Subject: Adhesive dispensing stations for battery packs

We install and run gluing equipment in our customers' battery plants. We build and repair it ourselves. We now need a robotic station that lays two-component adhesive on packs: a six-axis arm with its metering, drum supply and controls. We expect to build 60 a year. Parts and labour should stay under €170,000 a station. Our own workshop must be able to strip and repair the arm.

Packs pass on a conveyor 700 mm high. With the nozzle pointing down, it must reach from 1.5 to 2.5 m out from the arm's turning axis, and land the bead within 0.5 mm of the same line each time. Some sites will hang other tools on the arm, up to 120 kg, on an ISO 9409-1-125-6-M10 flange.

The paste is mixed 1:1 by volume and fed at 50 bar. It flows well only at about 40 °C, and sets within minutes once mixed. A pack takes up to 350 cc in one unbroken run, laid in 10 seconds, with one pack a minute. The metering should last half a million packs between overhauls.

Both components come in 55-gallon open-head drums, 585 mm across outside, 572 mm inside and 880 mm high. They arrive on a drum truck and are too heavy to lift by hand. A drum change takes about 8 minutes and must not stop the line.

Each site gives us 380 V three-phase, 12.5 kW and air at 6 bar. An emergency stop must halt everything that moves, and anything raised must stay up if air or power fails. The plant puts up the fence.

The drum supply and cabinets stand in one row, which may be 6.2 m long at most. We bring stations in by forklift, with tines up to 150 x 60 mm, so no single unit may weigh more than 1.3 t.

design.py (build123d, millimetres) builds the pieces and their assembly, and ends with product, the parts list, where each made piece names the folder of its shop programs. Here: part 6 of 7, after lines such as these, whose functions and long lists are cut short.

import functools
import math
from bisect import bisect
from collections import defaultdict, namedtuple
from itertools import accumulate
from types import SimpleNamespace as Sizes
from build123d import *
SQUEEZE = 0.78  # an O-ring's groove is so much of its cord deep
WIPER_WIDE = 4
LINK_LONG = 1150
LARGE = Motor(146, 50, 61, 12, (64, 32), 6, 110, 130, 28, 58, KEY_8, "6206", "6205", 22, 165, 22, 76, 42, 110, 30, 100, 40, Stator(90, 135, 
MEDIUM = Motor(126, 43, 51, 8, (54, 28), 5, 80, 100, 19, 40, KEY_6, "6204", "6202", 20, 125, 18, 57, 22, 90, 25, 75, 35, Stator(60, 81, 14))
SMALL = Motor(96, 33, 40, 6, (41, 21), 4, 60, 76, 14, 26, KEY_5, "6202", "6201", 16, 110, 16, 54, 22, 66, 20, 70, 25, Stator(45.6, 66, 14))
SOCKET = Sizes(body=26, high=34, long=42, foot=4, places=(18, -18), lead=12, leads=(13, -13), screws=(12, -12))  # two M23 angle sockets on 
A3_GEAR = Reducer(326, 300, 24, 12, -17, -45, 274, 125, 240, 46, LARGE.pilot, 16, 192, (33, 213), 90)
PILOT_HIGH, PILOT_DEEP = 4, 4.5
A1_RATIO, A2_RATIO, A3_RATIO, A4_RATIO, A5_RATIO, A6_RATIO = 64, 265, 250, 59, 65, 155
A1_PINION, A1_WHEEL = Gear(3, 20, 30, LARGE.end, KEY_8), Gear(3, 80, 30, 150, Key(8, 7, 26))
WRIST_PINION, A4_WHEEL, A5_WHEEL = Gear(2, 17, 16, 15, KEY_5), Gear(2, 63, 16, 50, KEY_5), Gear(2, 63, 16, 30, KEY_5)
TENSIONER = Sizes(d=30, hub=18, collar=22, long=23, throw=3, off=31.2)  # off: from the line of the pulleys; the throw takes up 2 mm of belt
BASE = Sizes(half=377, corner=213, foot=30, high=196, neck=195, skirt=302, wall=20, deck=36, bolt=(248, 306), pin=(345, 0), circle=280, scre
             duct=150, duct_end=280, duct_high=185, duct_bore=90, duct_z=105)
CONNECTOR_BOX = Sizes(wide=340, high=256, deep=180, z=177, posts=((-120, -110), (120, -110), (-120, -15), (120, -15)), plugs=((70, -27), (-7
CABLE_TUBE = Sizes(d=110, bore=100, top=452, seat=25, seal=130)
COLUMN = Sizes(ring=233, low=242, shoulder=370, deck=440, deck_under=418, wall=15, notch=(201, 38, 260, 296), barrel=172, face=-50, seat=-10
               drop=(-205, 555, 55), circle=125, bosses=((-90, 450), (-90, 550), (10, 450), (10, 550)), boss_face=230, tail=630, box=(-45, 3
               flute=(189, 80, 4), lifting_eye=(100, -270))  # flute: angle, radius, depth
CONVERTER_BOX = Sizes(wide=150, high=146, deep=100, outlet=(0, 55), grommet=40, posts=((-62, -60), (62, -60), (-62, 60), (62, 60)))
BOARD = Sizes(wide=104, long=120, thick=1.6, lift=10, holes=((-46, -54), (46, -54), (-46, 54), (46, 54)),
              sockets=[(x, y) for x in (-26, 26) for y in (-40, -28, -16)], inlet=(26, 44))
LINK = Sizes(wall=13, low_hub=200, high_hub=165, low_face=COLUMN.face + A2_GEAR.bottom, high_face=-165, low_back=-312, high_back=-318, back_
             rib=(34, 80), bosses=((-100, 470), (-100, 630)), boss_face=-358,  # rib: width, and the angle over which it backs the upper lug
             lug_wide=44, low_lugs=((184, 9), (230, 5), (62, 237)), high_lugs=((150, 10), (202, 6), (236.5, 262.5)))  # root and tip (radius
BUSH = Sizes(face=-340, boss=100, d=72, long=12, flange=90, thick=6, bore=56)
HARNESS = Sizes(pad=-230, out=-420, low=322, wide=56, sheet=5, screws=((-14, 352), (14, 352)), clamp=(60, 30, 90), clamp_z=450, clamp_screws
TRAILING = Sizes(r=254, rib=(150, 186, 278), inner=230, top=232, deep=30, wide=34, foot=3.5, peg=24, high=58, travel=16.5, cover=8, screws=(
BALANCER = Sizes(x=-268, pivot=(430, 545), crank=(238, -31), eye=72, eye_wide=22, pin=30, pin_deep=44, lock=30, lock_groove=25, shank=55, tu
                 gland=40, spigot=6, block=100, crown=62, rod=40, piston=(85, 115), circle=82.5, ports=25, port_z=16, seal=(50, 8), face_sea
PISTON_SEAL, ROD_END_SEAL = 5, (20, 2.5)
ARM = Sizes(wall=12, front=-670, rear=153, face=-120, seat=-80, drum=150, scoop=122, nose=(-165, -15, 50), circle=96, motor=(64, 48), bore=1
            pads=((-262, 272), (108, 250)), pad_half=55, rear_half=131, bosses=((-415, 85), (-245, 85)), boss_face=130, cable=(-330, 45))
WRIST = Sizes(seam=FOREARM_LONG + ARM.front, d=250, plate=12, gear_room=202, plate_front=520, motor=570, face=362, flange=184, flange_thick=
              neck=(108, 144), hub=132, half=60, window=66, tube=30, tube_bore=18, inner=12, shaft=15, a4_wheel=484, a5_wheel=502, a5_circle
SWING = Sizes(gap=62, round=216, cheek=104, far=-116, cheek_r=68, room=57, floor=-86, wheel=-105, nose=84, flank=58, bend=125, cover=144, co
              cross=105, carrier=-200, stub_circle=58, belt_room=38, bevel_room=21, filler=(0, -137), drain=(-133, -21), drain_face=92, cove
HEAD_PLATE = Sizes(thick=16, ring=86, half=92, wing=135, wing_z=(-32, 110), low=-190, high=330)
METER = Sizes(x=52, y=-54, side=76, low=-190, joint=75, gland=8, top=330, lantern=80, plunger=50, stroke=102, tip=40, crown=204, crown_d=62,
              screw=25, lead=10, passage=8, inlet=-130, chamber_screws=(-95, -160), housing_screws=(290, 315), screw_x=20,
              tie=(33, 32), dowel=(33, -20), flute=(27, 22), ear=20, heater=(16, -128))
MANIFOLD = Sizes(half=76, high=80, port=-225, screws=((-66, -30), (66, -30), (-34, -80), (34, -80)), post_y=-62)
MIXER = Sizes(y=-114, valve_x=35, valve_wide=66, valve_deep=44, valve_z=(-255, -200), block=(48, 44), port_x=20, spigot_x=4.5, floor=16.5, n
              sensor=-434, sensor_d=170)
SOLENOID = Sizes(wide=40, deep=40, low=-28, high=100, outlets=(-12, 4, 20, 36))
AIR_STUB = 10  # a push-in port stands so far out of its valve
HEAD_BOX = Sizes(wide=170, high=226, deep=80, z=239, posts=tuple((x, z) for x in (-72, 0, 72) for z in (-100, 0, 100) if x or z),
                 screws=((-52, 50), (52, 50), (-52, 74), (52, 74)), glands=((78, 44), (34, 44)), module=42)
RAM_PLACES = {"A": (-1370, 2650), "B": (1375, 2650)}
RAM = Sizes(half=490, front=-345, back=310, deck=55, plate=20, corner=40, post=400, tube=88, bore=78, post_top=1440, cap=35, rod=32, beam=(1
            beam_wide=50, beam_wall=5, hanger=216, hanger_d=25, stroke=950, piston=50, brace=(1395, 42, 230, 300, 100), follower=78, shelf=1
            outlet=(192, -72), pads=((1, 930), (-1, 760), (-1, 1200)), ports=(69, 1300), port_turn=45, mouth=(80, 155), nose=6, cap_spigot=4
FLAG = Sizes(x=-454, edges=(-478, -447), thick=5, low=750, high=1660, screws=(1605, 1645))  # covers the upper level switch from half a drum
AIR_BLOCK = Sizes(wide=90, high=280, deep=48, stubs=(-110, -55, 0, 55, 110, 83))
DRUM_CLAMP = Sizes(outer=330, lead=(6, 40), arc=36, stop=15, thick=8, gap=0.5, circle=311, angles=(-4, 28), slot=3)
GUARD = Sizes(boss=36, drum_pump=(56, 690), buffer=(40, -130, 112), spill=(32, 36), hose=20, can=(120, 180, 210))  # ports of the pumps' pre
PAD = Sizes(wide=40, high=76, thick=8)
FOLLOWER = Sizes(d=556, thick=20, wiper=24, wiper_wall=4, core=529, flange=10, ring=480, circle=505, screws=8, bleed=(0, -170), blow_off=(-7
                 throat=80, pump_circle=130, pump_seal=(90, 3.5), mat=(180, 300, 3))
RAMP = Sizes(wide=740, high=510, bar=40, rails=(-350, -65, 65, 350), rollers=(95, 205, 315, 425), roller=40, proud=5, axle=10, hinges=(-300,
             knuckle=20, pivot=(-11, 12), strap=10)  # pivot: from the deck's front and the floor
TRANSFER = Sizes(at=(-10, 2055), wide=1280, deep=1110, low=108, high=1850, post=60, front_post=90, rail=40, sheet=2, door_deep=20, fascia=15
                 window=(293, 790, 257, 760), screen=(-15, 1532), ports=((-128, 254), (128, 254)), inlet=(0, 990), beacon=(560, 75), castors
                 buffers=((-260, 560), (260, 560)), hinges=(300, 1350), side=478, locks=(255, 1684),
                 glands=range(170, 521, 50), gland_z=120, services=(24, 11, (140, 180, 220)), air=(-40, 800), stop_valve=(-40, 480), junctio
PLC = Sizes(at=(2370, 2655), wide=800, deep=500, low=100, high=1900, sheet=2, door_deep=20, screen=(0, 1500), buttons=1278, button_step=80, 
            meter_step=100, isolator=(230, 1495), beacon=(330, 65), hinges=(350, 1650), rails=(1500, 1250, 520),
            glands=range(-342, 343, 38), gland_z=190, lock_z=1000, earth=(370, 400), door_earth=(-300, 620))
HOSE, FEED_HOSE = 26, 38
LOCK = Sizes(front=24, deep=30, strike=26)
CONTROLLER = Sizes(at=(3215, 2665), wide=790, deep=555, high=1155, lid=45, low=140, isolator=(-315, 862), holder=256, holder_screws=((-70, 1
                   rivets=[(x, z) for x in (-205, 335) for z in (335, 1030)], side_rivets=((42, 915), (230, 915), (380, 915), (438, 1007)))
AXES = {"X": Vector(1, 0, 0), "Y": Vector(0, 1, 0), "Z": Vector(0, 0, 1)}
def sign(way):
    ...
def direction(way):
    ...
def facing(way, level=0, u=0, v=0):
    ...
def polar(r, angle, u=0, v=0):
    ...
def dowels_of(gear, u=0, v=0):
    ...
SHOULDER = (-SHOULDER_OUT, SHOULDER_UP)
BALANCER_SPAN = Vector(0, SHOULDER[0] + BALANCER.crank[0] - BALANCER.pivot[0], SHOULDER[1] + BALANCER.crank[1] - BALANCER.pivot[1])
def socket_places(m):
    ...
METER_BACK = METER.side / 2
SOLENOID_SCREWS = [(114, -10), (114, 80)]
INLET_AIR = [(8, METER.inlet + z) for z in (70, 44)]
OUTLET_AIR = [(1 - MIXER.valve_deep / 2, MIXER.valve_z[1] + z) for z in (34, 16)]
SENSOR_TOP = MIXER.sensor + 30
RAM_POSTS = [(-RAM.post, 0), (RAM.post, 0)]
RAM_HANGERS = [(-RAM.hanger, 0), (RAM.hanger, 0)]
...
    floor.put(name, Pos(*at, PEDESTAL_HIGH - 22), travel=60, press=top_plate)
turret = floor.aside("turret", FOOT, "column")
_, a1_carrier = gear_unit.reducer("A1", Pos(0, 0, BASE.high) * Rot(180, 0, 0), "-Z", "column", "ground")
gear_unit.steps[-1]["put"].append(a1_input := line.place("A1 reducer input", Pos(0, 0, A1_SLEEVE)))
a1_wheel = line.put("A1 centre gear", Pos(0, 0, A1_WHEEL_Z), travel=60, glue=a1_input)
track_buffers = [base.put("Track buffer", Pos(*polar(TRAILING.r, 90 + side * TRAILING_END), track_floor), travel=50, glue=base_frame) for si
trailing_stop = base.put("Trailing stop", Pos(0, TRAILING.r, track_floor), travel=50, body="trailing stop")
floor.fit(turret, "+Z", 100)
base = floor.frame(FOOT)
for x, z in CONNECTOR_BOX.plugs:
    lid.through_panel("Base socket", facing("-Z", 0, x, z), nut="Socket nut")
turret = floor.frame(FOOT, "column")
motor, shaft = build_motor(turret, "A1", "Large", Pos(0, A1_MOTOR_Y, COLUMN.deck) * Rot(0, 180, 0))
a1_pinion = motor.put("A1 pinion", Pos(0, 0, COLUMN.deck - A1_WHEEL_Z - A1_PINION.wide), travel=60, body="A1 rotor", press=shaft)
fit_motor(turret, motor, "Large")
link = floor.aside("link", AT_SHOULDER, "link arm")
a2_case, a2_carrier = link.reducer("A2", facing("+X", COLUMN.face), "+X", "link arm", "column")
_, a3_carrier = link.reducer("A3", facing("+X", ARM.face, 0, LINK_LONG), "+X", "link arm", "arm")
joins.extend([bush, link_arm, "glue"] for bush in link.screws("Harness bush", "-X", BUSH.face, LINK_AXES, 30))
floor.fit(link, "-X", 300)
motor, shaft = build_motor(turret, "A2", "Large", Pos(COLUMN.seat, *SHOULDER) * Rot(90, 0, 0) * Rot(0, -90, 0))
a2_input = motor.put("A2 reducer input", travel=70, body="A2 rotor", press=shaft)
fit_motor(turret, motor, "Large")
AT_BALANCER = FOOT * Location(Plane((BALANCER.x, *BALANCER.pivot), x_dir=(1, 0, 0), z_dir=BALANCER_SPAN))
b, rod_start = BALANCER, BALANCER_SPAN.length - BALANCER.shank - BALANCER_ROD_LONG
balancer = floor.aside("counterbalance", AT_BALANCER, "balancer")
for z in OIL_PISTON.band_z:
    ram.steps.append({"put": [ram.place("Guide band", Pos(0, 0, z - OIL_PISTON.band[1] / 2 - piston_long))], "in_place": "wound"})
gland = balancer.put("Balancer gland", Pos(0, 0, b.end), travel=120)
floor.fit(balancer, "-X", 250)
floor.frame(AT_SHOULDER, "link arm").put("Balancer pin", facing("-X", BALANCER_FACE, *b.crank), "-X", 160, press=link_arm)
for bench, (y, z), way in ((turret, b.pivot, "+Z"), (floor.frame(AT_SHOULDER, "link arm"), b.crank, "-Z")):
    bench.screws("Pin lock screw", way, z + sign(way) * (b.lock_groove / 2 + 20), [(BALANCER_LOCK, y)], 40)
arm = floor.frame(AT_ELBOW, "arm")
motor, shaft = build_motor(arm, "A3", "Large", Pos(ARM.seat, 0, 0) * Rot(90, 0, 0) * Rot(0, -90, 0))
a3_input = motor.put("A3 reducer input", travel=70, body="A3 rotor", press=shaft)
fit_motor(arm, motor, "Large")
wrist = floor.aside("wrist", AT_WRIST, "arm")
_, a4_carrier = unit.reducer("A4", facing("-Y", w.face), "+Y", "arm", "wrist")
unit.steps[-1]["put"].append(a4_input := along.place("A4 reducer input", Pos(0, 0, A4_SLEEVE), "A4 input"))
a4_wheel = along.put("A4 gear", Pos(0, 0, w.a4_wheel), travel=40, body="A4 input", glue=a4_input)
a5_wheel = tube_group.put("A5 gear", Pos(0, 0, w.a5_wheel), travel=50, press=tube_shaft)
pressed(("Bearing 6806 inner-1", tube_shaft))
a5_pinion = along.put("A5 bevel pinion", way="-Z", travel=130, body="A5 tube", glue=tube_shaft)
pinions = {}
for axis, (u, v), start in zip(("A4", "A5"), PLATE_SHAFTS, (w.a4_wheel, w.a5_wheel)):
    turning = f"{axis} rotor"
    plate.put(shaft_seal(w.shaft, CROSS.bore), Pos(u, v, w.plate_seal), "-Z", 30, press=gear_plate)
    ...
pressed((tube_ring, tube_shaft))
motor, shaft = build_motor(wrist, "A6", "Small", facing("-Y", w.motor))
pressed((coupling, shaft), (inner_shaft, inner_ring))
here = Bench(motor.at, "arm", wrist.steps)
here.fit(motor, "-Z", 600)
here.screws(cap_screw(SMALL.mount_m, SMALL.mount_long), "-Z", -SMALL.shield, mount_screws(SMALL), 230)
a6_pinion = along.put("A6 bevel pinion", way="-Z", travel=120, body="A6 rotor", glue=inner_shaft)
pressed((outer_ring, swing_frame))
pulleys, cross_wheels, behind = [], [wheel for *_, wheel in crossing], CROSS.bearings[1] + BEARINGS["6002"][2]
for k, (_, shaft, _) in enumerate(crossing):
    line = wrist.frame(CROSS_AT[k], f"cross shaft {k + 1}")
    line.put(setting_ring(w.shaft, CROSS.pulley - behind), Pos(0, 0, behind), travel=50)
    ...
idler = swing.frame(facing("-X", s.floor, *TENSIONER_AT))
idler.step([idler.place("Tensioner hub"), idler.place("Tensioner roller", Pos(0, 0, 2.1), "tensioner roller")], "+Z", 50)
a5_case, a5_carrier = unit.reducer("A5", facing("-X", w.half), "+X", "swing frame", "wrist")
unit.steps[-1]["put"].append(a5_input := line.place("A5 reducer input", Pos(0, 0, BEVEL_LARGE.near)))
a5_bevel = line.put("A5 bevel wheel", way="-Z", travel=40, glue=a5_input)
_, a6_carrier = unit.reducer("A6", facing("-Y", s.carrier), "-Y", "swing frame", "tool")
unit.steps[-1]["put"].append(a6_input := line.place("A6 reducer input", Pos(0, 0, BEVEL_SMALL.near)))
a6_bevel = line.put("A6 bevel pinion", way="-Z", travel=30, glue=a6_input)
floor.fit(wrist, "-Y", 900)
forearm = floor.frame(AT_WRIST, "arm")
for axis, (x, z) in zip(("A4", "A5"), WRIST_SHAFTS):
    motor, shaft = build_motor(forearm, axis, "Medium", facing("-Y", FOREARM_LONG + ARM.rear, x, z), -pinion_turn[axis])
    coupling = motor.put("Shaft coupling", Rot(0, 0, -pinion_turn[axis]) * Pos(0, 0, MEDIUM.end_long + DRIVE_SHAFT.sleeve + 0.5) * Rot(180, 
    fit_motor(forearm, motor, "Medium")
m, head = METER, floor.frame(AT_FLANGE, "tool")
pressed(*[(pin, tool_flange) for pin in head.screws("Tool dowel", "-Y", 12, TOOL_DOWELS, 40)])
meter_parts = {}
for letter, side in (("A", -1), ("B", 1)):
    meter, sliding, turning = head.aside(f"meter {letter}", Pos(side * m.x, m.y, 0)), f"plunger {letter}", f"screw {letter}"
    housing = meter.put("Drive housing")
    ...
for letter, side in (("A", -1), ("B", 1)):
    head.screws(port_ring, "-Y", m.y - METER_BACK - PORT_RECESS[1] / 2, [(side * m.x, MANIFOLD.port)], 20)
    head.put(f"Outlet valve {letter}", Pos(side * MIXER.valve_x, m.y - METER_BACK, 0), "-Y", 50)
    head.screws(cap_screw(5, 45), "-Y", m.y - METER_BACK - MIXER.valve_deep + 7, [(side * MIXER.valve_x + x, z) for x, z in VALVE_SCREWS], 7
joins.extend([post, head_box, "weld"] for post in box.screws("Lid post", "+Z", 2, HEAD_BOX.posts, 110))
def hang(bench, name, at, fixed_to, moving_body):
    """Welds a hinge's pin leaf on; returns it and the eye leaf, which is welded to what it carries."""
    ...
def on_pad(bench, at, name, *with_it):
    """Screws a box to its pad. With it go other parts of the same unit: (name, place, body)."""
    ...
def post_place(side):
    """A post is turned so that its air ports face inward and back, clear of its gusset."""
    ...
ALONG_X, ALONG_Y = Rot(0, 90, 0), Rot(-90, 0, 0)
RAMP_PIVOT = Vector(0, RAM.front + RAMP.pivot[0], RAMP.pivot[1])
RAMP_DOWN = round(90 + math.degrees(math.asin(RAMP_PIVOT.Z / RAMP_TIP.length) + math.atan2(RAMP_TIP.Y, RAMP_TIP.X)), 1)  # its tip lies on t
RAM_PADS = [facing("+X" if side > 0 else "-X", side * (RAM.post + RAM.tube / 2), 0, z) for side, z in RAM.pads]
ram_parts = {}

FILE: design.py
for letter, (x, y) in RAM_PLACES.items():
    r, lifting, ramp_body = RAM, f"lift {letter}", f"ramp {letter}"
    stand = floor.aside(f"ram {letter}", Pos(x, y, 0))
    deck = stand.put("Ram deck", Pos(0, 0, SKID))
    skids = [stand.put("Long skid", Pos(r.corner - r.half, v, SKID / 2) * ALONG_X, "-Z", 30, weld=deck) for v in (r.front + SKID / 2, r.back - SKID / 2)]
    skids += [stand.put("Short skid", Pos(side * (r.half - SKID / 2), r.front + r.corner, SKID / 2) * ALONG_Y, "-Z", 30, weld=deck) for side in (1, -1)]
    for side, skid in zip((1, -1), skids[2:]):
        for v in r.tabs:
            stand.put("Anchor tab", Pos(side * r.half, v, 0) * Rot(0, 0, 90 - 90 * side), "+X" if side > 0 else "-X", 30, weld=skid)
    posts = [stand.put("Ram post", post_place(side) * Pos(0, 0, r.deck), travel=30, weld=deck) for side in (-1, 1)]
    for (u, _), post in zip(RAM_POSTS, posts):
        stand.put("Post gusset", Pos(u - 4, r.tube / 2, r.deck) * Rot(0, 0, 90) * Rot(90, 0, 0), "+Y", 60, weld=[deck, post])
    stand.put("Ram brace", Pos(0, 0, r.brace[0]), "+Y", 100, weld=posts)
    for at, (side, _) in zip(RAM_PADS, r.pads):
        stand.frame(at).put("Post pad", travel=30, weld=posts[side > 0])
    for at, name in zip(RAM_PADS, ("Ram air control", "Level switch", "Level switch")):
        on_pad(stand, at, name)
    for name, low, thick in (("Drum stop", r.deck, DRUM_CLAMP.stop), ("Drum clamp", r.deck + DRUM_CLAMP.stop, DRUM_CLAMP.thick)):
        stand.step([stand.place(name, Pos(0, 0, low)), stand.place(name, Pos(0, 0, low + thick) * Rot(0, 180, 0))], "+Z", 60)
    stand.screws(cap_screw(8, 35), "+Z", low + thick, DECK_SCREWS, 60)
    pistons, caps, stop_tubes = [], [], []
    for side, post in zip((-1, 1), posts):
        here = stand.frame(post_place(side))
        for name, z in zip(("Blocking valve", "Air fitting"), r.ports):
            here.screws(name, "+Y", r.tube / 2, [(0, z)], 6)
        rod = here.aside(f"piston {letter} {side}", Pos(0, 0, r.deck), lifting)
        bar = rod.put("Ram rod", Pos(0, 0, r.piston))
        rod.screws("Beam stud", "+Z", STUD_TOP - r.deck, [(0, 0)], 60)
        rod.put("Rod nose", Pos(0, 0, ROD_TOP - r.nose - r.deck), travel=40, rests=bar)
        rod.put(o_ring(*ROD_END_SEAL), Pos(0, 0, r.piston - SQUEEZE * ROD_END_SEAL[1] / 2), "-Z", 30)
        pistons.append(rod.put("Ram piston", way="-Z", travel=30))
        rod.screws(cap_screw(16, 60), "-Z", 17, [(0, 0)], 90)
        rod.put("Ram piston seal", Pos(0, 0, r.piston / 2), "-Z", 50)
        stop_tubes.append(rod.put("Stop tube", Pos(0, 0, r.piston), travel=1600, rests=pistons[-1]))
        here.fit(rod, "+Z", 1420)
        cap = here.aside(f"post cap {letter} {side}", Pos(0, 0, r.post_top))
        caps.append(cap.put("Post cap", glue=post))  # the adhesive seals it, and four screws hold it
        cap.put("Ram rod seal", Pos(0, 0, -r.cap_spigot), "-Z", 20, press=caps[-1])
        cap.put(rod_wiper(r.rod), Pos(0, 0, r.cap - WIPER_WIDE), travel=20, press=caps[-1])
        here.fit(cap, "+Z", 300)
        for way in ROUND_ABOUT:
            here.screws(button_screw(16), way, sign(way) * r.tube / 2, [(0, r.post_top - r.cap_screws)], 20)
    supply = stand.aside(f"drum and pump {letter}")
    supply.put(f"Drum {letter}", Pos(0, 0, r.deck), rests=deck)
    pump = supply.aside(f"pump {letter}", body=lifting)
    pump.put("Follower heater", Pos(0, 0, FOLLOWER_TOP), travel=30, glue=pump.put("Follower", Pos(0, 0, r.follower)))
    z = FOLLOWER_TOP
    for _ in range(2):  # flange sealant goes between the rings
        for name, up in (("Wiper core", 0), ("Wiper core", FOLLOWER.wiper / 2), ("Wiper", 0), ("Follower ring", FOLLOWER.wiper)):
            pump.put(name, Pos(0, 0, z + up), travel=40)
        z += FOLLOWER.wiper + FOLLOWER.flange
    pump.screws(cap_screw(8, 80), "+Z", z, FOLLOWER_SCREWS, 100)
    for name, at in (("Bleed valve", FOLLOWER.bleed), ("Blow-off valve", FOLLOWER.blow_off), ("Return fitting", FOLLOWER.spill)):
        pump.put(name, Pos(*at, FOLLOWER_TOP), travel=100)
    pump.screws("Hanger rod", "+Z", FOLLOWER_TOP, RAM_HANGERS, 60)
    pump.screws("Bonded seal", "-Z", r.follower, RAM_HANGERS, 20)
    pump.screws(cap_screw(10, 45), "-Z", r.follower - 2, RAM_HANGERS, 70)
    pump.put(o_ring(*FOLLOWER.pump_seal, "FKM"), Pos(0, 0, FOLLOWER_TOP + SQUEEZE * FOLLOWER.pump_seal[1] / 2), travel=30)
    pump.put(f"Pump lower {letter}", travel=900)
    pump.screws_round(cap_screw(8, 30), "+Z", FOLLOWER_TOP + 18, PUMP_SCREWS, 80)
    for name, way in (("Drum relief valve", "+Y"), ("Pressure switch", "-Y")):
        pump.screws(name, way, sign(way) * GUARD.drum_pump[0], [(0, GUARD.drum_pump[1])], 20)
    pump.put("Pump shelf", Pos(0, 0, r.shelf), travel=700)
    pump.put("Pump drive", travel=800)
    pump.screws_round(cap_screw(10, 30), "-Z", r.shelf, SHELF_SCREWS, 110)
    pump.put("Pump shroud", travel=800)
    pump.screws(cap_screw(6, 70), "+Z", r.shelf + 320, SHROUD_SCREWS, 400)
    supply.fit(pump, "+Z", 900)
    stand.fit(supply, "-Y", 800)
    crossbeam = stand.put("Crossbeam", Pos(-r.beam_long / 2, 0, sum(r.beam) / 2) * Rot(90, 0, 0) * Rot(0, 90, 0), travel=130, body=lifting)
    stand.screws("Beam stud", "+Z", STUD_TOP, RAM_HANGERS, 60, lifting)
    stand.screws("Cap nut", "+Z", r.beam[1], RAM_POSTS + RAM_HANGERS, 30, lifting)
    stand.put("Level flag", facing("-Y", r.beam_wide / 2 + FLAG.thick), "+Y", 40, lifting)
    stand.screws(button_screw(10), "+Y", r.beam_wide / 2 + FLAG.thick, [(FLAG.x, z) for z in FLAG.screws], 30, lifting)
    ramp = stand.aside(f"ramp {letter}", Pos(0, RAMP_PIVOT.Y + (RAMP.strap + RAMP.bar) / 2, r.deck), ramp_body)
    low_bar = ramp.put("Ramp bar", Pos(-RAMP.wide / 2, 0, RAMP.bar / 2) * ALONG_X)
    rails = [ramp.put("Ramp rail", Pos(u, 0, RAMP.bar), travel=30, weld=low_bar) for u in RAMP.rails]
    top_bar = ramp.put("Ramp bar", Pos(-RAMP.wide / 2, 0, RAMP.high - RAMP.bar / 2) * ALONG_X, travel=30, weld=rails)
    stand.fit(ramp, "-Y", 100)
    for u in RAMP.hinges:
        pin, eye = hang(stand, "Ramp hinge", Pos(RAMP_PIVOT + Vector(u, 0, 0)), skids[0], ramp_body)
        stand.step([pin, eye], "-Y", 40)
        joins.append([eye, low_bar, "weld"])
    ramp = Bench(ramp.at, ramp_body, stand.steps)
    for z in RAMP.rollers:
        ramp.step([ramp.place("Ramp roller", Pos(u + RAMP.bar / 2 + 0.5, RAMP.proud, z) * ALONG_X) for u in RAMP.rails[::2]], "-Y", 60)
        for k, way in ((0, "-X"), (2, "+X")):
            ramp.put("Roller axle", Pos(RAMP.rails[k] - RAMP.bar / 2, RAMP.proud, z) * ALONG_X, way, 340, glue=rails[k:k + 2])
    for way in ("+X", "-X"):
        for bar, z in ((low_bar, RAMP.bar / 2), (top_bar, RAMP.high - RAMP.bar / 2)):
            ramp.put("Ramp bar plug", facing(way, sign(way) * RAMP.wide / 2, 0, z), way, 20, press=bar)
        stand.put("Crossbeam plug", facing(way, sign(way) * r.beam_long / 2, 0, sum(r.beam) / 2), way, 20, lifting, press=crossbeam)
    floor.fit(stand, "+Z", 100)
    ram_parts[letter] = Sizes(deck=deck, skids=skids, post=posts[0], piston=pistons[0], cap=caps[0], stop=stop_tubes[0], bar=low_bar, frame=stand)


# ---------------------------------------------------------------- transfer cabinet
def fit_screen(bench, x, z, sheet):
    here = bench.frame(facing("-Y", 0, x, z))
    here.step([screen := here.place("Touch screen"), glass := here.place("Touch screen glass", Pos(0, 0, 4))], "+Z", 80)
    joins.extend([[screen, sheet, "snap"], [glass, screen, "glue"]])


def fit_switch(bench, name, at):
    bench.through_panel(name, at, knob=[(f"{name} knob", Location())])


def fit_beacon(bench, at):
    bench.through_panel("Beacon foot", at, knob=[(f"{colour} tier", Pos(0, 0, 150 + 48 * k)) for k, colour in enumerate(("Green", "Amber", "Red"))] + [("Beacon cap", Pos(0, 0, 150 + 48 * 3))])


def fit_lock(bench, at, door, door_body):
    """A guard lock on its pad, and the strike before it, which is welded to the door."""
    x, _, z = (at * Pos(0, 0, PAD.thick + LOCK.deep / 2)).position
    lock, strike = locks[door_body] = on_pad(bench, at, "Guard lock", ("Lock strike", facing("-Y", LOCK.front, x, z), door_body))
    joins.append([strike, door, "weld"])


FROM_INSIDE = Location(Plane((0, 0, 0), x_dir=(-1, 0, 0), z_dir=(0, 1, 0)))  # a front sheet, with its folds toward the cabinet
t, top, locks = TRANSFER, TRANSFER.low + T_HIGH, {}
T_LOCKS = {side: Pos(side * t.lock_x, LOCK.front + PAD.high / 2, t.low + t.rail + 6) for side in (-1, 1)}
T_AIR, T_STOP, T_JUNCTION = facing("+Y", t.deep, *t.air), facing("+Y", t.deep, *t.stop_valve), facing("-Y", t.deep - t.sheet, *t.junction)
cabinet = floor.aside("transfer cabinet", Pos(*t.at, 0))

transfer_floor = cabinet.put("Transfer floor", Pos(0, 0, t.low + t.rail))
rail_ys, rail_zs = (t.door_deep + 2 + t.rail / 2, t.deep - t.sheet - t.rail / 2), (t.low + t.rail / 2, top - t.rail / 2)
cross_rail = lambda y, z: Location(Plane((-T_INNER, y, z), x_dir=(0, 1, 0), z_dir=(1, 0, 0)))
side_rail = lambda side, z: Location(Plane((side * (t.wide / 2 - t.sheet - t.rail / 2), t.front_post, z), x_dir=(side, 0, 0), z_dir=(0, 1, 0)))
low_cross = [cabinet.put("Cross rail", cross_rail(y, rail_zs[0]), "-Z", 40, weld=transfer_floor) for y in rail_ys]
low_sides = {side: cabinet.put("Side rail", side_rail(side, rail_zs[0]), "-Z", 40, weld=transfer_floor) for side in (1, -1)}
cabinet_posts, feet = {}, []
for side in (1, -1):
    for k, (name, y) in enumerate((("Front post", t.front_post / 2), ("Rear post", t.deep - t.post / 2))):
        x = side * (t.wide / 2 - t.post / 2)
        cabinet_posts[side, k] = cabinet.put(name, Pos(x, y, t.low), "+X" if side > 0 else "-X", 100, weld=[low_cross[k], low_sides[side]])
        cabinet.put("Foot plate", Pos(x, y + (k - 1) * 15, t.low - 12), "-Z", 30, weld=cabinet_posts[side, k])
        feet.append((x, y + (k - 1) * 15))
for k, y in enumerate(rail_ys):
    cabinet.put("Cross rail", cross_rail(y, rail_zs[1]), travel=80, weld=[cabinet_posts[side, k] for side in (1, -1)])
for side in (1, -1):
    cabinet.put("Side rail", side_rail(side, rail_zs[1]), travel=80, weld=[cabinet_posts[side, k] for k in (0, 1)])
fascia = cabinet.put("Fascia", FROM_INSIDE, "-Y", 60, weld=[cabinet_posts[side, 0] for side in (1, -1)])
cabinet.put("Earth stud", facing("+Y", t.sheet, *t.earth), "+Y", 30, weld=fascia)
for at in T_LOCKS.values():
    cabinet.put("Post pad", at, travel=30, weld=transfer_floor)
doors = {}
for name, side in (("Left door", -1), ("Right door", 1)):
    doors[name] = cabinet.put(name, FROM_INSIDE, "-Y", 60, name.lower())
    for z in t.hinges:
        pin, eye = hang(cabinet, "Door hinge", Pos(side * (T_INNER - 2), -6, z) * Rot(0, 90 + 90 * side, 0), cabinet_posts[side, 0], name.lower())
        cabinet.step([pin, eye], "-Y", 30)
        joins.append([eye, doors[name], "weld"])
    fit_lock(cabinet, T_LOCKS[side], doors[name], name.lower())
    cabinet.put("Window", facing("+Y", t.sheet, side * t.window[0], t.window[1]), "+Y", 60, name.lower(), glue=doors[name])
cabinet.frame(Location(), "right door").through_panel("Door handle", facing("-Y", 0, 42, 940))
transfer_feet = cabinet.screws("Levelling foot", "+Z", 0, feet)
cabinet.steps[-1].update({"from": cabinet.way("-Z"), "travel": 50})
cabinet.step([cabinet.place("Castor", Pos(side * t.castors[0], y, 0)) for side in (1, -1) for y in (t.castors[1], t.deep - t.castors[1])], "-Z", 80)
for u, v in t.buffers:
    cabinet.put("Buffer pump", Pos(u, v, t.low + t.rail + 6), travel=1750)
    cabinet.screws(cap_screw(10, 30), "+Z", t.low + t.rail + 26, [(u + x, v + y) for x, y in BUFFER_SCREWS], 60)
    here = cabinet.frame(Pos(u, v, t.low + t.rail + 6))
    for name, way in (("Buffer relief valve", "+X"), ("Short pressure sensor", "-X")):
        here.screws(name, way, sign(way) * GUARD.buffer[0], [GUARD.buffer[1:]], 20)
    here.put("Catch can", Pos(GUARD.can[2], GUARD.buffer[1], 0), travel=300, rests=transfer_floor)
fit_screen(cabinet, *t.screen, fascia)
fit_switch(cabinet, "Isolator", facing("-Y", 0, *T_BUTTONS["isolator"]))
fit_switch(cabinet, "Stop button", facing("-Y", 0, *T_BUTTONS["stop"]))
for colour in ("green", "red"):
    cabinet.through_panel(f"{colour.title()} button", facing("-Y", 0, *T_BUTTONS[colour]))
roof = cabinet.aside("roof", Pos(0, 0, top))
roof.put("Roof")
for k, (name, (u, v), hoses, screws) in enumerate([("Outlet", at, [(0, 0)], PORT_SCREWS) for at in t.ports] + [("Inlet", t.inlet, INLET_HOSES, INLET_PLATE_SCREWS)]):
    entry_plate = roof.aside(f"hose entry {k + 1}", Pos(u, v, t.sheet))
    entry_plate.put(f"{name} port")
    entry_plate.step([entry_plate.place(f"{name} grommet", Pos(*at)) for at in hoses], "-Y", 60)
    entry_plate.put(f"{name} port", Rot(0, 0, 180), "-Y", 60)
    roof.fit(entry_plate, "+Z", 30)
    roof.screws(button_screw(12), "-Z", 0, [(u + x, v + y) for x, y in screws], 30)
fit_beacon(roof, Pos(t.beacon[0] - 20, t.beacon[1] + 25, t.sheet))
cabinet.fit(roof, "+Z", 60)
cabinet.screws(button_screw(10), "+Z", t.high, T_ROOF_SCREWS, 30)
for side in (1, -1):
    way = "+X" if side > 0 else "-X"
    for name, start in (("Side panel", t.front_post + 1), ("Service panel", t.front_post + t.side + 3)):
        panel = cabinet.aside(f"{name} {way}", facing("+X", side * (t.wide / 2 - t.sheet / 2) - t.sheet / 2, start, t.low))
        panel.put(name)
        for z in t.locks if name == "Service panel" else ():
            panel.through_panel("Cam lock", facing("+Z" if side > 0 else "-Z", t.sheet * (side > 0), 44, z - t.low))
        cabinet.fit(panel, way, 60)
        cabinet.screws(button_screw(10), way, side * t.wide / 2, [(start + y, t.low + z) for y, z in T_PANEL_SCREWS], 30)
panel = cabinet.aside("back panel", facing("-Y", t.deep, 0, t.low))
back_panel, behind = panel.put("Back panel"), Bench(cabinet.at, "ground", panel.steps)
for at in (T_AIR, T_STOP, T_JUNCTION):
    behind.frame(at).put("Post pad", travel=30, weld=back_panel)
on_pad(behind, T_AIR, "Air service unit")
on_pad(behind, T_STOP, "Ram stop valve")
on_pad(behind, T_JUNCTION, "Heater junction box")
for x in t.glands:
    panel.through_panel("Cable gland", facing("-Z", 0, x, t.gland_z))
cabinet.fit(panel, "+Y", 60)
cabinet.screws(button_screw(10), "+Y", t.deep, [(x - T_INNER, z) for x in T_CROSS_SCREWS for z in rail_zs], 30)
floor.fit(cabinet, "+Z", 100)
transfer = cabinet

# ---------------------------------------------------------------- PLC cabinet
p = PLC
plc = floor.aside("PLC cabinet", Pos(*p.at, 0))
beams = [plc.put("Plinth beam", Location(Plane((-p.wide / 2, y, p.low / 2), x_dir=(0, 1, 0), z_dir=(1, 0, 0))), travel=120) for y in (45,)]
sides = [plc.put("Plinth side", Location(Plane((side * (p.wide / 2 - 25), 70, p.low / 2), x_dir=(1, 0, 0), z_dir=(0, 1, 0))), travel=120, weld=beams[0]) for side in (1, -1)]
beams.append(plc.put("Plinth beam", Location(Plane((-p.wide / 2, p.deep - 25, p.low / 2), x_dir=(0, 1, 0), z_dir=(1, 0, 0))), travel=120, weld=sides))
shell = plc.aside("PLC shell")
plc_body = shell.put("PLC body", facing("-Y", p.deep))
shell.put("PLC floor", Pos(0, 0, p.low), "-Z", 30, weld=plc_body)
shell.put("PLC roof", Pos(0, 0, p.high - p.sheet), travel=30, weld=plc_body)
P_LOCK = facing("-X", p.wide / 2 - p.sheet, LOCK.front + PAD.wide / 2, p.lock_z)
shell.frame(P_LOCK).put("Post pad", travel=30, weld=plc_body)
shell.put("Earth stud", facing("-Y", p.deep - p.sheet, *p.earth), "-Y", 30, weld=plc_body)
plc.fit(shell, "+Z", 40)
plc.screws(cap_screw(6, 12), "+Z", p.low + 3, P_FLOOR_SCREWS, 40)
inside = plc.frame(facing("-Y", p.deep - p.sheet))
inside.screws("Plate post", "+Z", 0, P_POSTS, 500)
inside.screws(button_screw(10), "-Z", -p.sheet, P_POSTS, 30)
gear_tray = inside.aside("mounting plate", Pos(0, 0, 24))
gear_tray.put("Mounting plate")
device_rows = [("Circuit breaker", "Circuit breaker", "Contactor", "Contactor", "Power supply"), ("PLC", "Safety relay", "Fieldbus switch"),
               ("Motor starter", "Motor starter", "Branch breaker", "Branch breaker", "Branch breaker", "Heater relays", "Mains terminal")]
device_spots = {}
for z, row in zip(p.rails, device_rows):
    rail = gear_tray.put("DIN rail", Pos(0, z, 3), travel=30)
    gear_tray.screws(button_screw(8), "+Z", 4, [(-280, z), (280, z)], 30)
    x = -260
    for name in row:
        _, wide, high, *_ = RAIL_DEVICES[name]
        device_spots[gear_tray.put(name, Pos(x + wide / 2, z, 3), travel=30, snap=rail)] = (x + wide / 2, z, high)
        x += wide + 15
for x, z in P_DRIVES:
    device_spots[gear_tray.put("Servo drive", Pos(x, z, 3), travel=30)] = (x, z, 164)
    gear_tray.screws(button_screw(10), "+Z", 7, [(x, z - 92), (x, z + 92)], 200)
inside.fit(gear_tray, "+Z", 500)
inside.screws(button_screw(10), "+Z", 27, P_POSTS, 480)
fit_switch(plc, "Isolator", facing("+X", p.wide / 2, *p.isolator))
fit_beacon(plc, Pos(*p.beacon, p.high))
for x in p.glands:
    plc.through_panel("Cable gland", facing("+Y", p.deep, x, p.gland_z))
door = plc.aside("PLC door", body="PLC door")
plc_door = door.put("PLC door", FROM_INSIDE)
door.put("Earth stud", facing("+Y", p.sheet, *p.door_earth), "+Y", 30, weld=plc_door)
fit_lock(plc, P_LOCK, plc_door, "PLC door")
fit_screen(door, *p.screen, plc_door)
for (x, z), colour in zip(P_LAMPS, ("Green", "Green", "Red", "Red")):
    door.through_panel(f"{colour} button", facing("-Y", 0, x, z))
fit_switch(door, "Stop button", facing("-Y", 0, *P_STOP))
joins.extend([meter, plc_door, "snap"] for meter in door.screws("Temperature controller", "-Y", 0, P_METERS, 90))
plc.fit(door, "-Y", 120)
for z in p.hinges:
    pin, eye = hang(plc, "Door hinge", Pos(-p.wide / 2 - 6, p.door_deep + 1, z) * Rot(0, 0, -90), plc_body, "PLC door")
    plc.step([pin, eye], "-X", 30)
    joins.append([eye, plc_door, "weld"])
floor.fit(plc, "+Z", 100)

# ---------------------------------------------------------------- robot controller, bought whole
controller = floor.frame(Pos(*CONTROLLER.at, 0))
controller.step([controller.place("Controller frame"), controller.place("Controller case")], "+Z", 100)
controller.put("Pendant holder", Pos(CONTROLLER.holder, 0, 0), "-Y", 60)
controller.screws(cap_screw(6, 20), "-Y", -8, [(CONTROLLER.holder + x, z) for x, z in CONTROLLER.holder_screws], 120)
controller.step([controller.place(name, facing("-Y", 0, *CONTROLLER.isolator)) for name in ("Isolator", "Isolator knob")], "-Y", 80)


# ================================================================ joints, drives and cables
def hinge(name, on, moves, at, axis, span=None, **words):
    return {"name": name, "type": "hinge", "on": on, "moves": moves, "at": numbers(at), "axis": numbers(axis), **({"range": span} if span else {}), **words}


def slide(name, on, moves, at, axis, span):
    return {"name": name, "type": "slide", "on": on, "moves": moves, "at": numbers(at), "axis": numbers(axis), "range": span}


def couple(follows, drive, ratio, between, unit=False):
    return {"follows": follows, "drive": drive, "ratio": ratio, "between": between, **({"unit": True} if unit else {})}


X, Y, Z = AXES.values()
shoulder, elbow, centre, flange_face = (at.position for at in (AT_SHOULDER, AT_ELBOW, AT_WRIST, AT_FLANGE))
rotor_at = lambda axis: motor_frames[axis].spot(0, 0, -20)
joints = [
    hinge("A1", "ground", "column", FOOT.position + Z * (BASE.high + 60), Z, [-185, 185]),
    hinge("A2", "column", "link arm", shoulder - X * 120, X, [-50, 85]),
    hinge("A3", "link arm", "arm", elbow - X * 180, X, [-210, 65]),
    hinge("A4", "arm", "wrist", centre + Y * 420, Y, [-350, 350]),
    hinge("A5", "wrist", "swing frame", centre + X * 90, X, [-125, 125]),
    hinge("A6", "swing frame", "tool", centre - Y * 175, Y, [-350, 350]),
    hinge("A1 input", "column", "A1 input", FOOT.position + Z * 300, Z),
    hinge("A1 rotor", "column", "A1 rotor", rotor_at("A1"), Z),
    hinge("A2 rotor", "column", "A2 rotor", rotor_at("A2"), X),
    hinge("A3 rotor", "arm", "A3 rotor", rotor_at("A3"), X),
    hinge("A4 input", "arm", "A4 input", centre + Y * 440, Y),
    hinge("A4 rotor", "arm", "A4 rotor", rotor_at("A4"), Y),
    hinge("A5 input", "wrist", "A5 input", centre + X * 90, X),
    hinge("A5 tube", "arm", "A5 tube", centre + Y * (WRIST.plate_front + 3), Y),
    hinge("A5 rotor", "arm", "A5 rotor", rotor_at("A5"), Y),
    hinge("A6 input", "swing frame", "A6 input", centre - Y * 175, Y),
    hinge("cross shaft 2", "swing frame", "cross shaft 2", centre - Y * SWING.cross - X * 40, X),
    hinge("cross shaft 1", "wrist", "cross shaft 1", centre - X * 40, X),
    hinge("tensioner roller", "swing frame", "tensioner roller", idler.spot(0, 0, TENSIONER.long / 2), X),
    hinge("A6 rotor", "arm", "A6 rotor", rotor_at("A6"), Y),
    hinge("balancer swing", "column", "balancer", AT_BALANCER.position, X, [-26, 18]),
    slide("balancer stroke", "balancer", "balancer rod", (AT_BALANCER * Pos(0, 0, BALANCER.end)).position, BALANCER_SPAN.normalized(),
          [0, round(BALANCER.end - BALANCER.spigot - rod_start, 1)]),
    hinge("trailing stop", "ground", "trailing stop", FOOT.position + Z * (TRAILING.top - TRAILING.deep / 2), Z, [-TRAILING.travel, TRAILING.travel]),
]
WRIST_STAGE = A4_WHEEL.teeth / WRIST_PINION.teeth
couples = [
    couple("A1 input", "A1", -A1_RATIO, [a1_input, a1_carrier], True),
    couple("A1 rotor", "A1 input", -A1_WHEEL.teeth / A1_PINION.teeth, [a1_pinion, a1_wheel]),
    couple("A2 rotor", "A2", A2_RATIO, [a2_input, a2_case], True),
    couple("A3 rotor", "A3", -A3_RATIO, [a3_input, a3_carrier], True),
    couple("A4 input", "A4", A4_RATIO, [a4_input, a4_carrier], True),
    couple("A4 rotor", "A4 input", -WRIST_STAGE, [pinions["A4"], a4_wheel]),
    couple("A5 input", "A5", A5_RATIO, [a5_input, a5_case], True),
    couple("A5 tube", "A5 input", -1, [a5_pinion, a5_bevel]),
    couple("A5 rotor", "A5 tube", -WRIST_STAGE, [pinions["A5"], a5_wheel]),
    couple("A6 input", "A6", A6_RATIO, [a6_input, a6_carrier], True),
    couple("cross shaft 2", "A6 input", -1, [cross_wheels[1], a6_bevel]),
    {"follows": "cross shaft 1", "drive": "cross shaft 2", "between": pulleys, "belt": cheek_belt},
    couple("A6 rotor", "cross shaft 1", 1, [a6_pinion, cross_wheels[0]]),
]
# Rated torques are the motor's times the ratio at 85%, up to the reducer's rating.
drives = [{"joint": axis, "by": [stators[axis], rotors[axis]], "rated": rated, "peak": peak, "speed": speed, "brake": True, **words} for axis, rated, peak, speed, words in (
    ("A1", 4900, 12000, 120, {}), ("A2", 5400, 15000, 115, {}), ("A3", 4900, 12000, 112, {}), ("A4", 1200, 3000, 180, {}),
    ("A5", 1100, 2700, 170, {"with": "A4"}), ("A6", 590, 1500, 220, {"with": "A5"}))]
stops = [{"joint": "trailing stop", "at": side * TRAILING.travel, "between": [trailing_stop, buffer]} for side, buffer in zip((-1, 1), track_buffers)]
for letter, side in (("A", -1), ("B", 1)):
    meter, ram, axis = meter_parts[letter], ram_parts[letter], flange_face + Vector(side * METER.x, METER.y, 0)
    joints += [slide(f"meter {letter}", "tool", f"plunger {letter}", axis + Z * METER.joint, -Z, [0, METER.stroke]),
               hinge(f"screw {letter}", "tool", f"screw {letter}", axis + Z * (METER.top + 12), Z),
               slide(f"ram {letter}", "ground", f"lift {letter}", ram.frame.spot(-RAM.post, 0, RAM.post_top), Z, [0, RAM.stroke]),
               hinge(f"ramp {letter}", "ground", f"ramp {letter}", ram.frame.spot(*RAMP_PIVOT), X, [0, RAMP_DOWN], holds_by="hand")]
    couples.append(couple(f"screw {letter}", f"meter {letter}", 360 / METER.lead, [meter.screw, meter.nut], True))
    drives += [{"joint": f"meter {letter}", "by": [meter.servo, meter.output], "rated": 12000, "peak": 20000, "speed": 25},
               {"joint": f"ram {letter}", "by": [ram.post, ram.piston], "rated": 4700, "peak": 6600, "speed": 30}]
    stops += [{"joint": f"meter {letter}", "at": METER.stroke, "between": [meter.plunger, meter.chamber]},
              {"joint": f"ram {letter}", "at": 0, "between": [ram.piston, ram.deck]}, {"joint": f"ram {letter}", "at": RAM.stroke, "between": [ram.stop, ram.cap]},
              {"joint": f"ramp {letter}", "at": 0, "between": [ram.bar, ram.deck]}]
joints += [hinge("left door", "ground", "left door", transfer.spot(2 - T_INNER, -6, TRANSFER.hinges[0]), -Z, [0, 180], holds_by=locks["left door"]),
           hinge("right door", "ground", "right door", transfer.spot(T_INNER - 2, -6, TRANSFER.hinges[0]), Z, [0, 180], holds_by=locks["right door"]),
           hinge("PLC door", "ground", "PLC door", plc.spot(-PLC.wide / 2 - 6, PLC.door_deep + 1, PLC.hinges[0]), -Z, [0, 113], holds_by=locks["PLC door"])]

# A3 has two pins, which must lie in line with its pilot: their drill jig is located in the pilot's bore.
tolerances = {"Arm housing": {"datums": [[ARM.face, 0, -ARM.scoop], [ARM.face + PILOT_HIGH, 0, A3_GEAR.pilot / 2]],
                              "features": [{"at": numbers((ARM.face + PILOT_HIGH, *at)), "d": A3_GEAR.dowel, "size": "H7", "position": 0.05} for at in dowels_of(A3_GEAR)]}}


def cable(d, finish, *stations):
    """Stations are (body, point) or (body, point, direction); without one the cable heads from the point before to the next."""
    points = [Vector(s[1]) for s in stations]
    heading = lambda k: (points[min(k + 1, len(points) - 1)] - points[k]).normalized() if k == 0 else (points[k] - points[k - 1]).normalized() + (
        (points[k + 1] - points[k]).normalized() if k + 1 < len(points) else Vector())
    return {"d": d, "finish": finish, "through": [[s[0], numbers(p), numbers(Vector(s[2] if len(s) > 2 else heading(k)).normalized())] for k, (s, p) in enumerate(zip(stations, points))]}


def way_of(body, at, *points, shift=(0, 0, 0)):
    """Stations of one body, from points (x, y, z) or (x, y, z, direction) in a frame."""
    return [(body, (at * Pos(Vector(p[:3]) + Vector(shift))).position, *[(at * Pos(direction(w))).position - at.position for w in p[3:]]) for p in points]


def reversed_way(stations):
    return [(body, at, *[-heading for heading in headings]) for body, at, *headings in stations[::-1]]


def lead(d, *stations):
    cables.append(cable(d, BLACK_RUBBER, *stations))


def wire(d, body, at, *points):
    lead(d, *way_of(body, at, *points))


def into_motor(axis, k):
    """The last stations of a motor's power (0) or resolver (1) cable."""
    frame, size = motor_frames[axis], {"A4": MEDIUM, "A5": MEDIUM, "A6": SMALL}.get(axis, LARGE)
    (x, level), y, out = socket_places(size)[k], SOCKET.body / 2 - SOCKET.high - size.side / 2, -1 if axis == "A6" else 1
    return way_of(frame.body, frame.at, *[(x, y, level + out * (SOCKET.long + ahead), (0, 0, -out)) for ahead in (18, 0)])


def from_base(k, x, y):
    """From a base socket through the duct and up the cable tube."""
    u, z = CONNECTOR_BOX.plugs[k][0], CONNECTOR_BOX.z + CONNECTOR_BOX.plugs[k][1]
    return way_of("ground", FOOT, (u + x / 2, BASE.duct_end + CONNECTOR_BOX.deep - 14, z - y / 2, "-Y"), (x, 300, BASE.duct_z - y, "-Y"), (x, 130, BASE.duct_z - y, "-Y"),
                  (x, -y, 200, "+Z"), (x, -y, CABLE_TUBE.top, "+Z"))


def from_converter(socket, x, z):
    return way_of("column", FOOT, (COLUMN.box[0] + socket[0], COLUMN.box[1] + socket[1], BOARD_TOP, (0, -1, 2)), (COLUMN.box[0] + x, COLUMN.box[1] - 76, COLUMN.tail + 48 + z, "-Y"),
                  (-104 + x / 2, 225, 680 + z), (-110 + x / 2, 110, 680 + z, "-Y"))


def bundled(points, u, v):
    """One strand of a bundle that ends heading +x, with u downward and v along y."""
    points, across, strand = [Vector(p) for p in points], -Z, []
    for before, here, after in list(zip([points[0], *points], points, [*points[1:], points[-1] + X]))[::-1]:
        heading = sum(((b - a).normalized() for a, b in ((before, here), (here, after)) if (b - a).length), Vector()).normalized()
        across = (across - heading * across.dot(heading)).normalized()
        strand.append((*(here + across * u + heading.cross(across) * v), heading))
    return strand[::-1]


def through_link(u, v):
    """Under the counterbalance to the clamp, in on the axis of A2, up the hollow link arm and out on the axis of A3."""
    x, clamp = LINK.cable_x, (HARNESS.out + HARNESS.sheet + HARNESS.clamp[0] / 2, HARNESS.clamp_z)
    outside = [(-100, 55, 615), (-150, 135, 565), (-175, 170, 470), (-235, 170, 405), (-320, 160, 405), (clamp[0], 90, clamp[1]), *[(clamp[0], y, clamp[1]) for y in (20, -20, -70)],
               (-425, -200, 575), (-440, -285, 630), (BUSH.face - 50, *SHOULDER), (BUSH.face - 20, *SHOULDER)]
    return (way_of("column", FOOT, *bundled(outside, u, v)) +
            way_of("link arm", AT_SHOULDER, (BUSH.face + BUSH.long, v, -u, "+X"), (x + 12 + u, v, 70, "+Z"), (x + u, v, 470, "+Z"), (x + u, v, LINK_LONG - 70, "+Z"), (BUSH.face + BUSH.long, v, LINK_LONG + u, "-X"),
                   (BUSH.face - 10, v, LINK_LONG + u, "-X")) +
            way_of("arm", AT_ELBOW, (-410 + v, -90, 20 + u, "-Y"), (-300, -260 - v, 110 + u), (-175, -300 - v, 120 + u), (-150 + u, -310 - v, 0, "-Z")))


BLACK_RUBBER = "black rubber"
BOARD_TOP = COLUMN.tail + 3 + BOARD.lift + BOARD.thick + 4

# Supply rails and what they feed
#   400 V 3N~ 25 A: mains terminal, isolator and breakers of the PLC cabinet. Behind its two contactors: a motor starter for each drum pump (1.5 kW), a breaker for the
#     two servo drives of the meters (400 W), and a breaker for the transfer cabinet, whose own isolator feeds both buffer pumps (750 W). PE goes to three earth studs.
#   230 V, phase to N, 3.4 kW: ten solid-state relays, one for each temperature controller. Each component has five zones, each with a Pt100 and a thermal fuse:
#     follower 500 W, drum hose 400 W, buffer pump 300 W, head hose 400 W and chamber 100 W.
#   400 V 3~ 16 A: the robot controller's own mains cable and isolator.
#   600 V DC link, 3 x 64 A and 3 x 20 A peak: the controller's six drives; by the motor socket of the base, one cable a motor, with the pair of its 24 V brake.
#   24 V 1 A: the controller; by the data socket of the base to the converter board, which excites and reads the six resolvers, one cable each.
#   24 V 10 A: the power supply of the PLC cabinet; PLC, screens, beacons, guard locks, level switches, and along hose A the solenoid valves, pressure sensors and bead sensor.
#   Air, 6 bar: the service unit behind the transfer cabinet; through the ram stop valve to each ram's control block, and from there to both ends of its cylinders and to the
#     follower's blow-off valve; and along each hose to a solenoid valve, which opens and shuts that side's inlet and outlet valve.
#   Each stop button has its own two-channel cable to the safety relay. This drops both contactors and, by two-channel cables, the controller's drives and the ram stop valve.
#     Once that vents, or a tube comes off, the blocking valves in the cylinders' lower ports shut and the rams stand.
#   Adhesive: each drum pump's pressure switch opens its starter's coil circuit at 150 bar, and its relief valve spills back into the drum at 180. Each buffer pump's drive
#     holds 50 bar by its transmitter; its relief valve spills into a can at 80 bar, which is 15.7 kN on a meter's plunger.
cables = []
BUNDLE = dict(zip(("A1", "A2", "A3", "A4", "A5", "A6"), [polar(22, a) for a in (240, 300, 180, 0, 120, 60)]))
IN_LINK = {"A3": (-11, -11), "A4": (11, -11), "A5": (-11, 11), "A6": (11, 11)}
UNDER_ARM = {"A3": lambda k: [(-60, -270, -70 - 14 * k), (-10, -140, -140, "+Y"), (20, -40 + 28 * k, -112, (1, 1, 0.3))],
             "A4": lambda k: [(0, -260, -45), (132, -190 + 14 * k, 30), (138, -60, 108 + 12 * k), (128, 120, 76 - 10 * k), (ARM.motor[0] + SOCKET.places[k], 215, 76)],
             "A5": lambda k: [(-60, -280, -75), (-30, -150, -165), (-50, 130, -120), (SOCKET.places[k] - ARM.motor[0], 200, 50)],
             "A6": lambda k: [(-70, ARM.cable[0] + 8 - 16 * k, -62), (0, ARM.cable[0] + 8 - 16 * k, -10, "+Z"), (SOCKET.places[k], ARM.cable[0] - 50, 42)]}
for socket, (axis, (x, y)) in zip(BOARD.sockets, BUNDLE.items()):
    for k, d in enumerate((10, 6)):
        start = from_base(0, x, y) if k == 0 else from_converter(socket, x / 2, y / 2)
        if axis == "A1":
            middle = way_of("column", FOOT, (-70, -30, 620), (-20, -10, 555)) if k else []
        elif axis == "A2":
            middle = way_of("column", FOOT, *[(-30, -30, 600)] * k, (70, -85, 547 + 16 * k, "-Y"), (70, -180, 547 + 16 * k, "-Y"), (70, -270 - 20 * k, 540))
        else:
            u, v = IN_LINK[axis]
            middle = way_of("column", FOOT, *[(x - 15, -y - 10, 570)] * (k == 0)) + through_link(*((u, v) if k == 0 else (0.9 * (u - v), 0.9 * (u + v)))) + way_of("arm", AT_ELBOW, *UNDER_ARM[axis](k))
        lead(d, *start, *middle, *into_motor(axis, k))
gland = (COLUMN.box[0] + CONVERTER_BOX.wide / 2, COLUMN.box[1] + 25, COLUMN.tail + CONVERTER_BOX.deep - 42)
lead(8, *from_base(1, 0, 0), *way_of("column", FOOT, (70, 0, 560), (100, 110, 660), (110, 340, 684, "+Y"), (gland[0] + 34, gland[1], gland[2], "-X"),
                                     (gland[0] - 12, gland[1], gland[2], "-X"), (COLUMN.box[0] + BOARD.inlet[0], COLUMN.box[1] + BOARD.inlet[1], BOARD_TOP, "-Z")))
for d, (x, z) in zip((24, 10), CONNECTOR_BOX.plugs):
    wire(d, "ground", FOOT, (x, BASE.duct_end + CONNECTOR_BOX.deep + 23, CONNECTOR_BOX.z + z, "+Y"), (x, 600, 140), (x, 710, 112), (x, 785, 0, (0, 1, -3)))

# The head's own leads and air tubes
box_y, box_x, solenoid_x, solenoid_y = METER.y - METER_BACK - HEAD_BOX.glands[0][1], HEAD_BOX.wide / 2, SOLENOID_SCREWS[0][0], -HEAD_PLATE.thick - SOLENOID.deep / 2
for side in (-1, 1):
    out, back = (side, 0, 0), (-side, 0, 0)
    from_box = lambda z: [(side * HEAD_BOX.module, box_y, HEAD_BOX.z + z, out), (side * (box_x + 32), box_y, HEAD_BOX.z + z, out)]
    u, reach, (heater_x, heater_z) = side * solenoid_x, MANIFOLD.half + (110 if side > 0 else 36), METER.heater
    wire(4, "tool", AT_FLANGE, *from_box(31), (side * 126, -112, 225), (u, -48, 140, "-Z"), (u, -48, SOLENOID.high, "-Z"))
    wire(4, "tool", AT_FLANGE, *from_box(37), (side * 122, -100, 262), (side * 104, 8, 160, "-Z"), (side * 104, 8, -70, "-Z"), (side * 62, 24, heater_z, back), (side * (METER.x - heater_x), 4, heater_z, "-Y"))
    wire(4, "tool", AT_FLANGE, (u, -26, SOLENOID.low, "-Z"), (u, -12, -70), (u, -8, -160), (side * (reach - 10), METER.y + 12, MANIFOLD.port, "-Y"))
    inlet_x, outlet_x = METER.x + METER_BACK + 43 + AIR_STUB, MIXER.valve_x + 20 + AIR_STUB
    ends = [[(side * (inlet_x + 16 + 6 * k), METER.y + y, z + 18, "-Z"), (side * inlet_x, METER.y + y, z, back)] for k, (y, z) in enumerate(INLET_AIR)]
    ends += [[(side * (172 + 6 * k), solenoid_y, -140, "-Z"), (side * 120, METER.y - 45, z - 8), (side * outlet_x, METER.y - METER_BACK + y, z, back)] for k, (y, z) in enumerate(OUTLET_AIR)]
    for k, (z, end) in enumerate(zip(SOLENOID.outlets, ends)):
        start = solenoid_x + SOLENOID.wide / 2 + AIR_STUB
        wire(4, "tool", AT_FLANGE, (side * start, solenoid_y, z, out), (side * (start + 16 + 6 * k), solenoid_y, z - 16 - 6 * k, "-Z"), *end)
wire(4, "tool", AT_FLANGE, (u - 12, -20, SOLENOID.low, "-Z"), (u - 12, -14, -150), (92, -26, -280), (45, MIXER.y + 30, SENSOR_TOP, "-Z"))

# Heated hoses, 250 bar
HOSE_ARCH = [(-1815, 2805), (-1680, 2969), (-1495, 3050), (-1313, 3064, "+Y"), (950, 3068, "+Y"), (1230, 3044), (1578, 2925), (1917, 2675), (2183, 2280)]
ROOF_TOP, PUMP_TOP = TRANSFER.high + 12, TRANSFER.low + TRANSFER.rail + 6 + 140
for letter, side, colour, (u, v), (bu, bv) in zip("AB", (-1, 1), ("#1d3f94 plastic", "#dca313 plastic"), TRANSFER.ports, TRANSFER.buffers):
    inlet = (side * (METER.x + METER_BACK + 54), METER.y - 35)
    cables.append(cable(HOSE, colour, *way_of("tool", AT_FLANGE, (*inlet, METER.inlet + 36, "+Z"), (*inlet, 150, "+Z")),
                        *way_of("ground", Location(), *[(side * 134, *p) for p in HOSE_ARCH]),
                        *way_of("ground", transfer.at, (u, v, ROOF_TOP + 40, "-Z"), (u, v, ROOF_TOP - 120, "-Z"), (bu, bv - 130, 900, "-Z"), (bu, bv - 130, PUMP_TOP, "-Z"))))
    x, y = -side * RAM.outlet[0], RAM.outlet[1]
    u, v = TRANSFER.inlet[0] + side * INLET_HOSES[1][0], TRANSFER.inlet[1]
    lead(FEED_HOSE, *way_of(f"lift {letter}", ram_parts[letter].frame.at, (x, y, 745, "+Z"), (x, y, 1900, "+Z")),
         *way_of("ground", transfer.at, (side * 620, 770, 2545, (-side, 0.4, 0)), (u, v, ROOF_TOP + 40, "-Z"), (u, v, ROOF_TOP - 120, "-Z"), (bu, bv + 130, 900, "-Z"), (bu, bv + 130, PUMP_TOP, "-Z")))


def along_hose(side, k, d, leaves):
    """Up through an outlet port and along its hose, strapped to its far side, as far as that point of the arch."""
    (u, v), (du, dv), angle, r = TRANSFER.ports[side > 0], SERVICE_HOLES[k], math.radians(35 * k), (HOSE + d) / 2 + 0.5
    arch = [Vector(side * 134, *p[:2]) for p in HOSE_ARCH]
    run = [(AT_FLANGE * Pos(side * 134, METER.y - 35, 150)).position, *arch, (transfer.at * Pos(side * 134, v, ROOF_TOP)).position]
    inward = [(after - before).normalized().cross(X) for before, after in zip(run, run[2:])]
    strapped = [("ground", p + (n * math.sin(angle) - X * math.cos(angle)) * r, *[-direction(w) for w in row[2:]]) for p, n, row in zip(arch, inward, HOSE_ARCH)]
    return way_of("ground", transfer.at, (u + du, v + dv, ROOF_TOP - 90, "+Z"), (u + du, v + dv, ROOF_TOP + 40, "+Z")) + strapped[leaves:][::-1]


def terminal(copy, end, lane=0):
    """On top of (1) or under (-1) a device of the PLC cabinet; the lanes lie one before the other."""
    x, z, high = device_spots[copy]
    return x, PLC.deep - 42 - 11 * lane, z + end * high / 2


def jumper(d, body, at, first, second, out):
    """A loop between two neighbours."""
    a, b, out = Vector(first), Vector(second), direction(out)
    wire(d, body, at, (*a, out), (*((a + b) / 2 + out * min(50, (b - a).length / 2)), b - a), (*b, -out))


def daisy(d, body, at, points):
    for first, second in zip(points, points[1:]):
        jumper(d, body, at, first, second, "+Y")


def from_plc(d, copy, lane, x):
    """From the underside of a device, out through the next free gland and along the floor behind the row."""
    k, (u0, v0, z0) = next(free_glands), terminal(copy, -1, lane)
    u, y, side = PLC.glands[k], PLC.deep + 150 + 16 * k, -1 if x < PLC.at[0] else 1
    return way_of("ground", plc.at, (u0, v0, z0, "-Z"), *[(u0, 285 - 8 * k, z0 - 170, "-Z")] * (z0 > 700), (u, 340 - 8 * k, 300, "-Z"), (u, PLC.deep - 14, PLC.gland_z, "+Y"),
                  (u, PLC.deep + 32, PLC.gland_z, "+Y"), (u, PLC.deep + 110, 110, "-Z"), (u + side * 110, y, d / 2, (side, 0, 0)), (x - PLC.at[0], y, d / 2, (side, 0, 0)))


def into_transfer(u, shift=0):
    t, z = TRANSFER, TRANSFER.low + TRANSFER.gland_z
    return way_of("ground", transfer.at, (u, t.deep + 32, z, "-Y"), (u, t.deep - 14, z, "-Y"), (u, 900, 460, "+Z"), shift=(shift, 0, 0))


def to_transfer(d, copy, lane):
    """From a device of the PLC cabinet, in through the next free gland of the transfer cabinet."""
    u = next(transfer_glands)
    return from_plc(d, copy, lane, TRANSFER.at[0] + u + 260) + way_of("ground", transfer.at, (u, TRANSFER.deep + 120, 130, "+Z")) + into_transfer(u)


def in_transfer(*points):
    return way_of("ground", transfer.at, *points)


def air_stub(frame, k):
    return way_of("ground", frame, (AIR_BLOCK.wide / 2 + AIR_STUB, AIR_BLOCK.stubs[k], PAD.thick + AIR_BLOCK.deep / 2, "+X"))


def onto_lift(frame, lifting, lane, heading):
    """Up behind the right post and along the brace, from which it hangs to the pump: as far above it with the ram down as below it with the ram up."""
    z, back, x = RAM.brace[0], RAM.brace[2] + RAM.brace[1] / 2 + 6, -20 - 22 * lane
    up = z + 11 * lane - 16
    return (way_of("ground", frame, (372 - 8 * lane, 92 + 8 * lane, 1100, "+Z"), (366 - 3 * lane, 116 + 11 * lane, 1300), (345, 200, up, (-2, 5, 0)), (235, back, up, "-X"), (x + 70, back, up, "-X"),
                   (x, back + 14, z - 20, (-1, 1, -2))) + way_of(lifting, frame, (x, 150, z - 20 - RAM.stroke / 2 - 10, heading)))


def earth_wire(*stations):
    cables.append(cable(4, "#7fae2b plastic", *stations))


# The wiring and air tubes of the cabinets and rams
free_glands, transfer_glands = iter(range(len(PLC.glands))), iter(TRANSFER.glands[1:])
for d, end, lane, *chain in ((8, 1, 0, "Circuit breaker-1", "Circuit breaker-2"), (8, -1, 0, "Circuit breaker-1", "Contactor-1"), (8, 1, 0, "Contactor-1", "Contactor-2"),
                             (6, -1, 2, "Circuit breaker-2", "Power supply-1"), (4, 1, 0, "PLC-1", "Safety relay-1", "Fieldbus switch-1"),
                             (8, 1, 0, "Motor starter-1", "Motor starter-2", "Branch breaker-1", "Branch breaker-2"), (8, -1, 0, "Branch breaker-3", "Heater relays-1"),
                             (6, 1, 0, "Mains terminal-1", "Heater relays-1"), (8, 1, 0, "Servo drive-1", "Servo drive-2"), (5, 1, 2, "Servo drive-1", "Servo drive-2")):
    for first, second in zip(chain, chain[1:]):
        jumper(d, "ground", plc.at, terminal(first, end, lane), terminal(second, end, lane), (0, 0, end))
for d, upper, lower, lane in ((4, "Power supply-1", "PLC-1", 3), (4, "Contactor-1", "Safety relay-1", 1), (4, "Contactor-2", "Safety relay-1", 2), (5, "Fieldbus switch-1", "Servo drive-1", 3),
                              (8, "Contactor-2", "Motor starter-1", 1), (8, "Circuit breaker-2", "Branch breaker-3", 1), (4, "PLC-1", "Motor starter-1", 3), (4, "PLC-1", "Motor starter-2", 2)):
    (x0, y0, z0), (x1, y1, z1) = terminal(upper, -1, lane), terminal(lower, 1, lane)
    wire(d, "ground", plc.at, (x0, y0, z0, "-Z"), *[(x0, 285, z0 - 170, "-Z"), (x1, 285, z1 + 150, "-Z")] * (z0 - z1 > 400), (x1, y1, z1, "-Z"))
x0, y0, z0 = terminal("Branch breaker-1", -1)
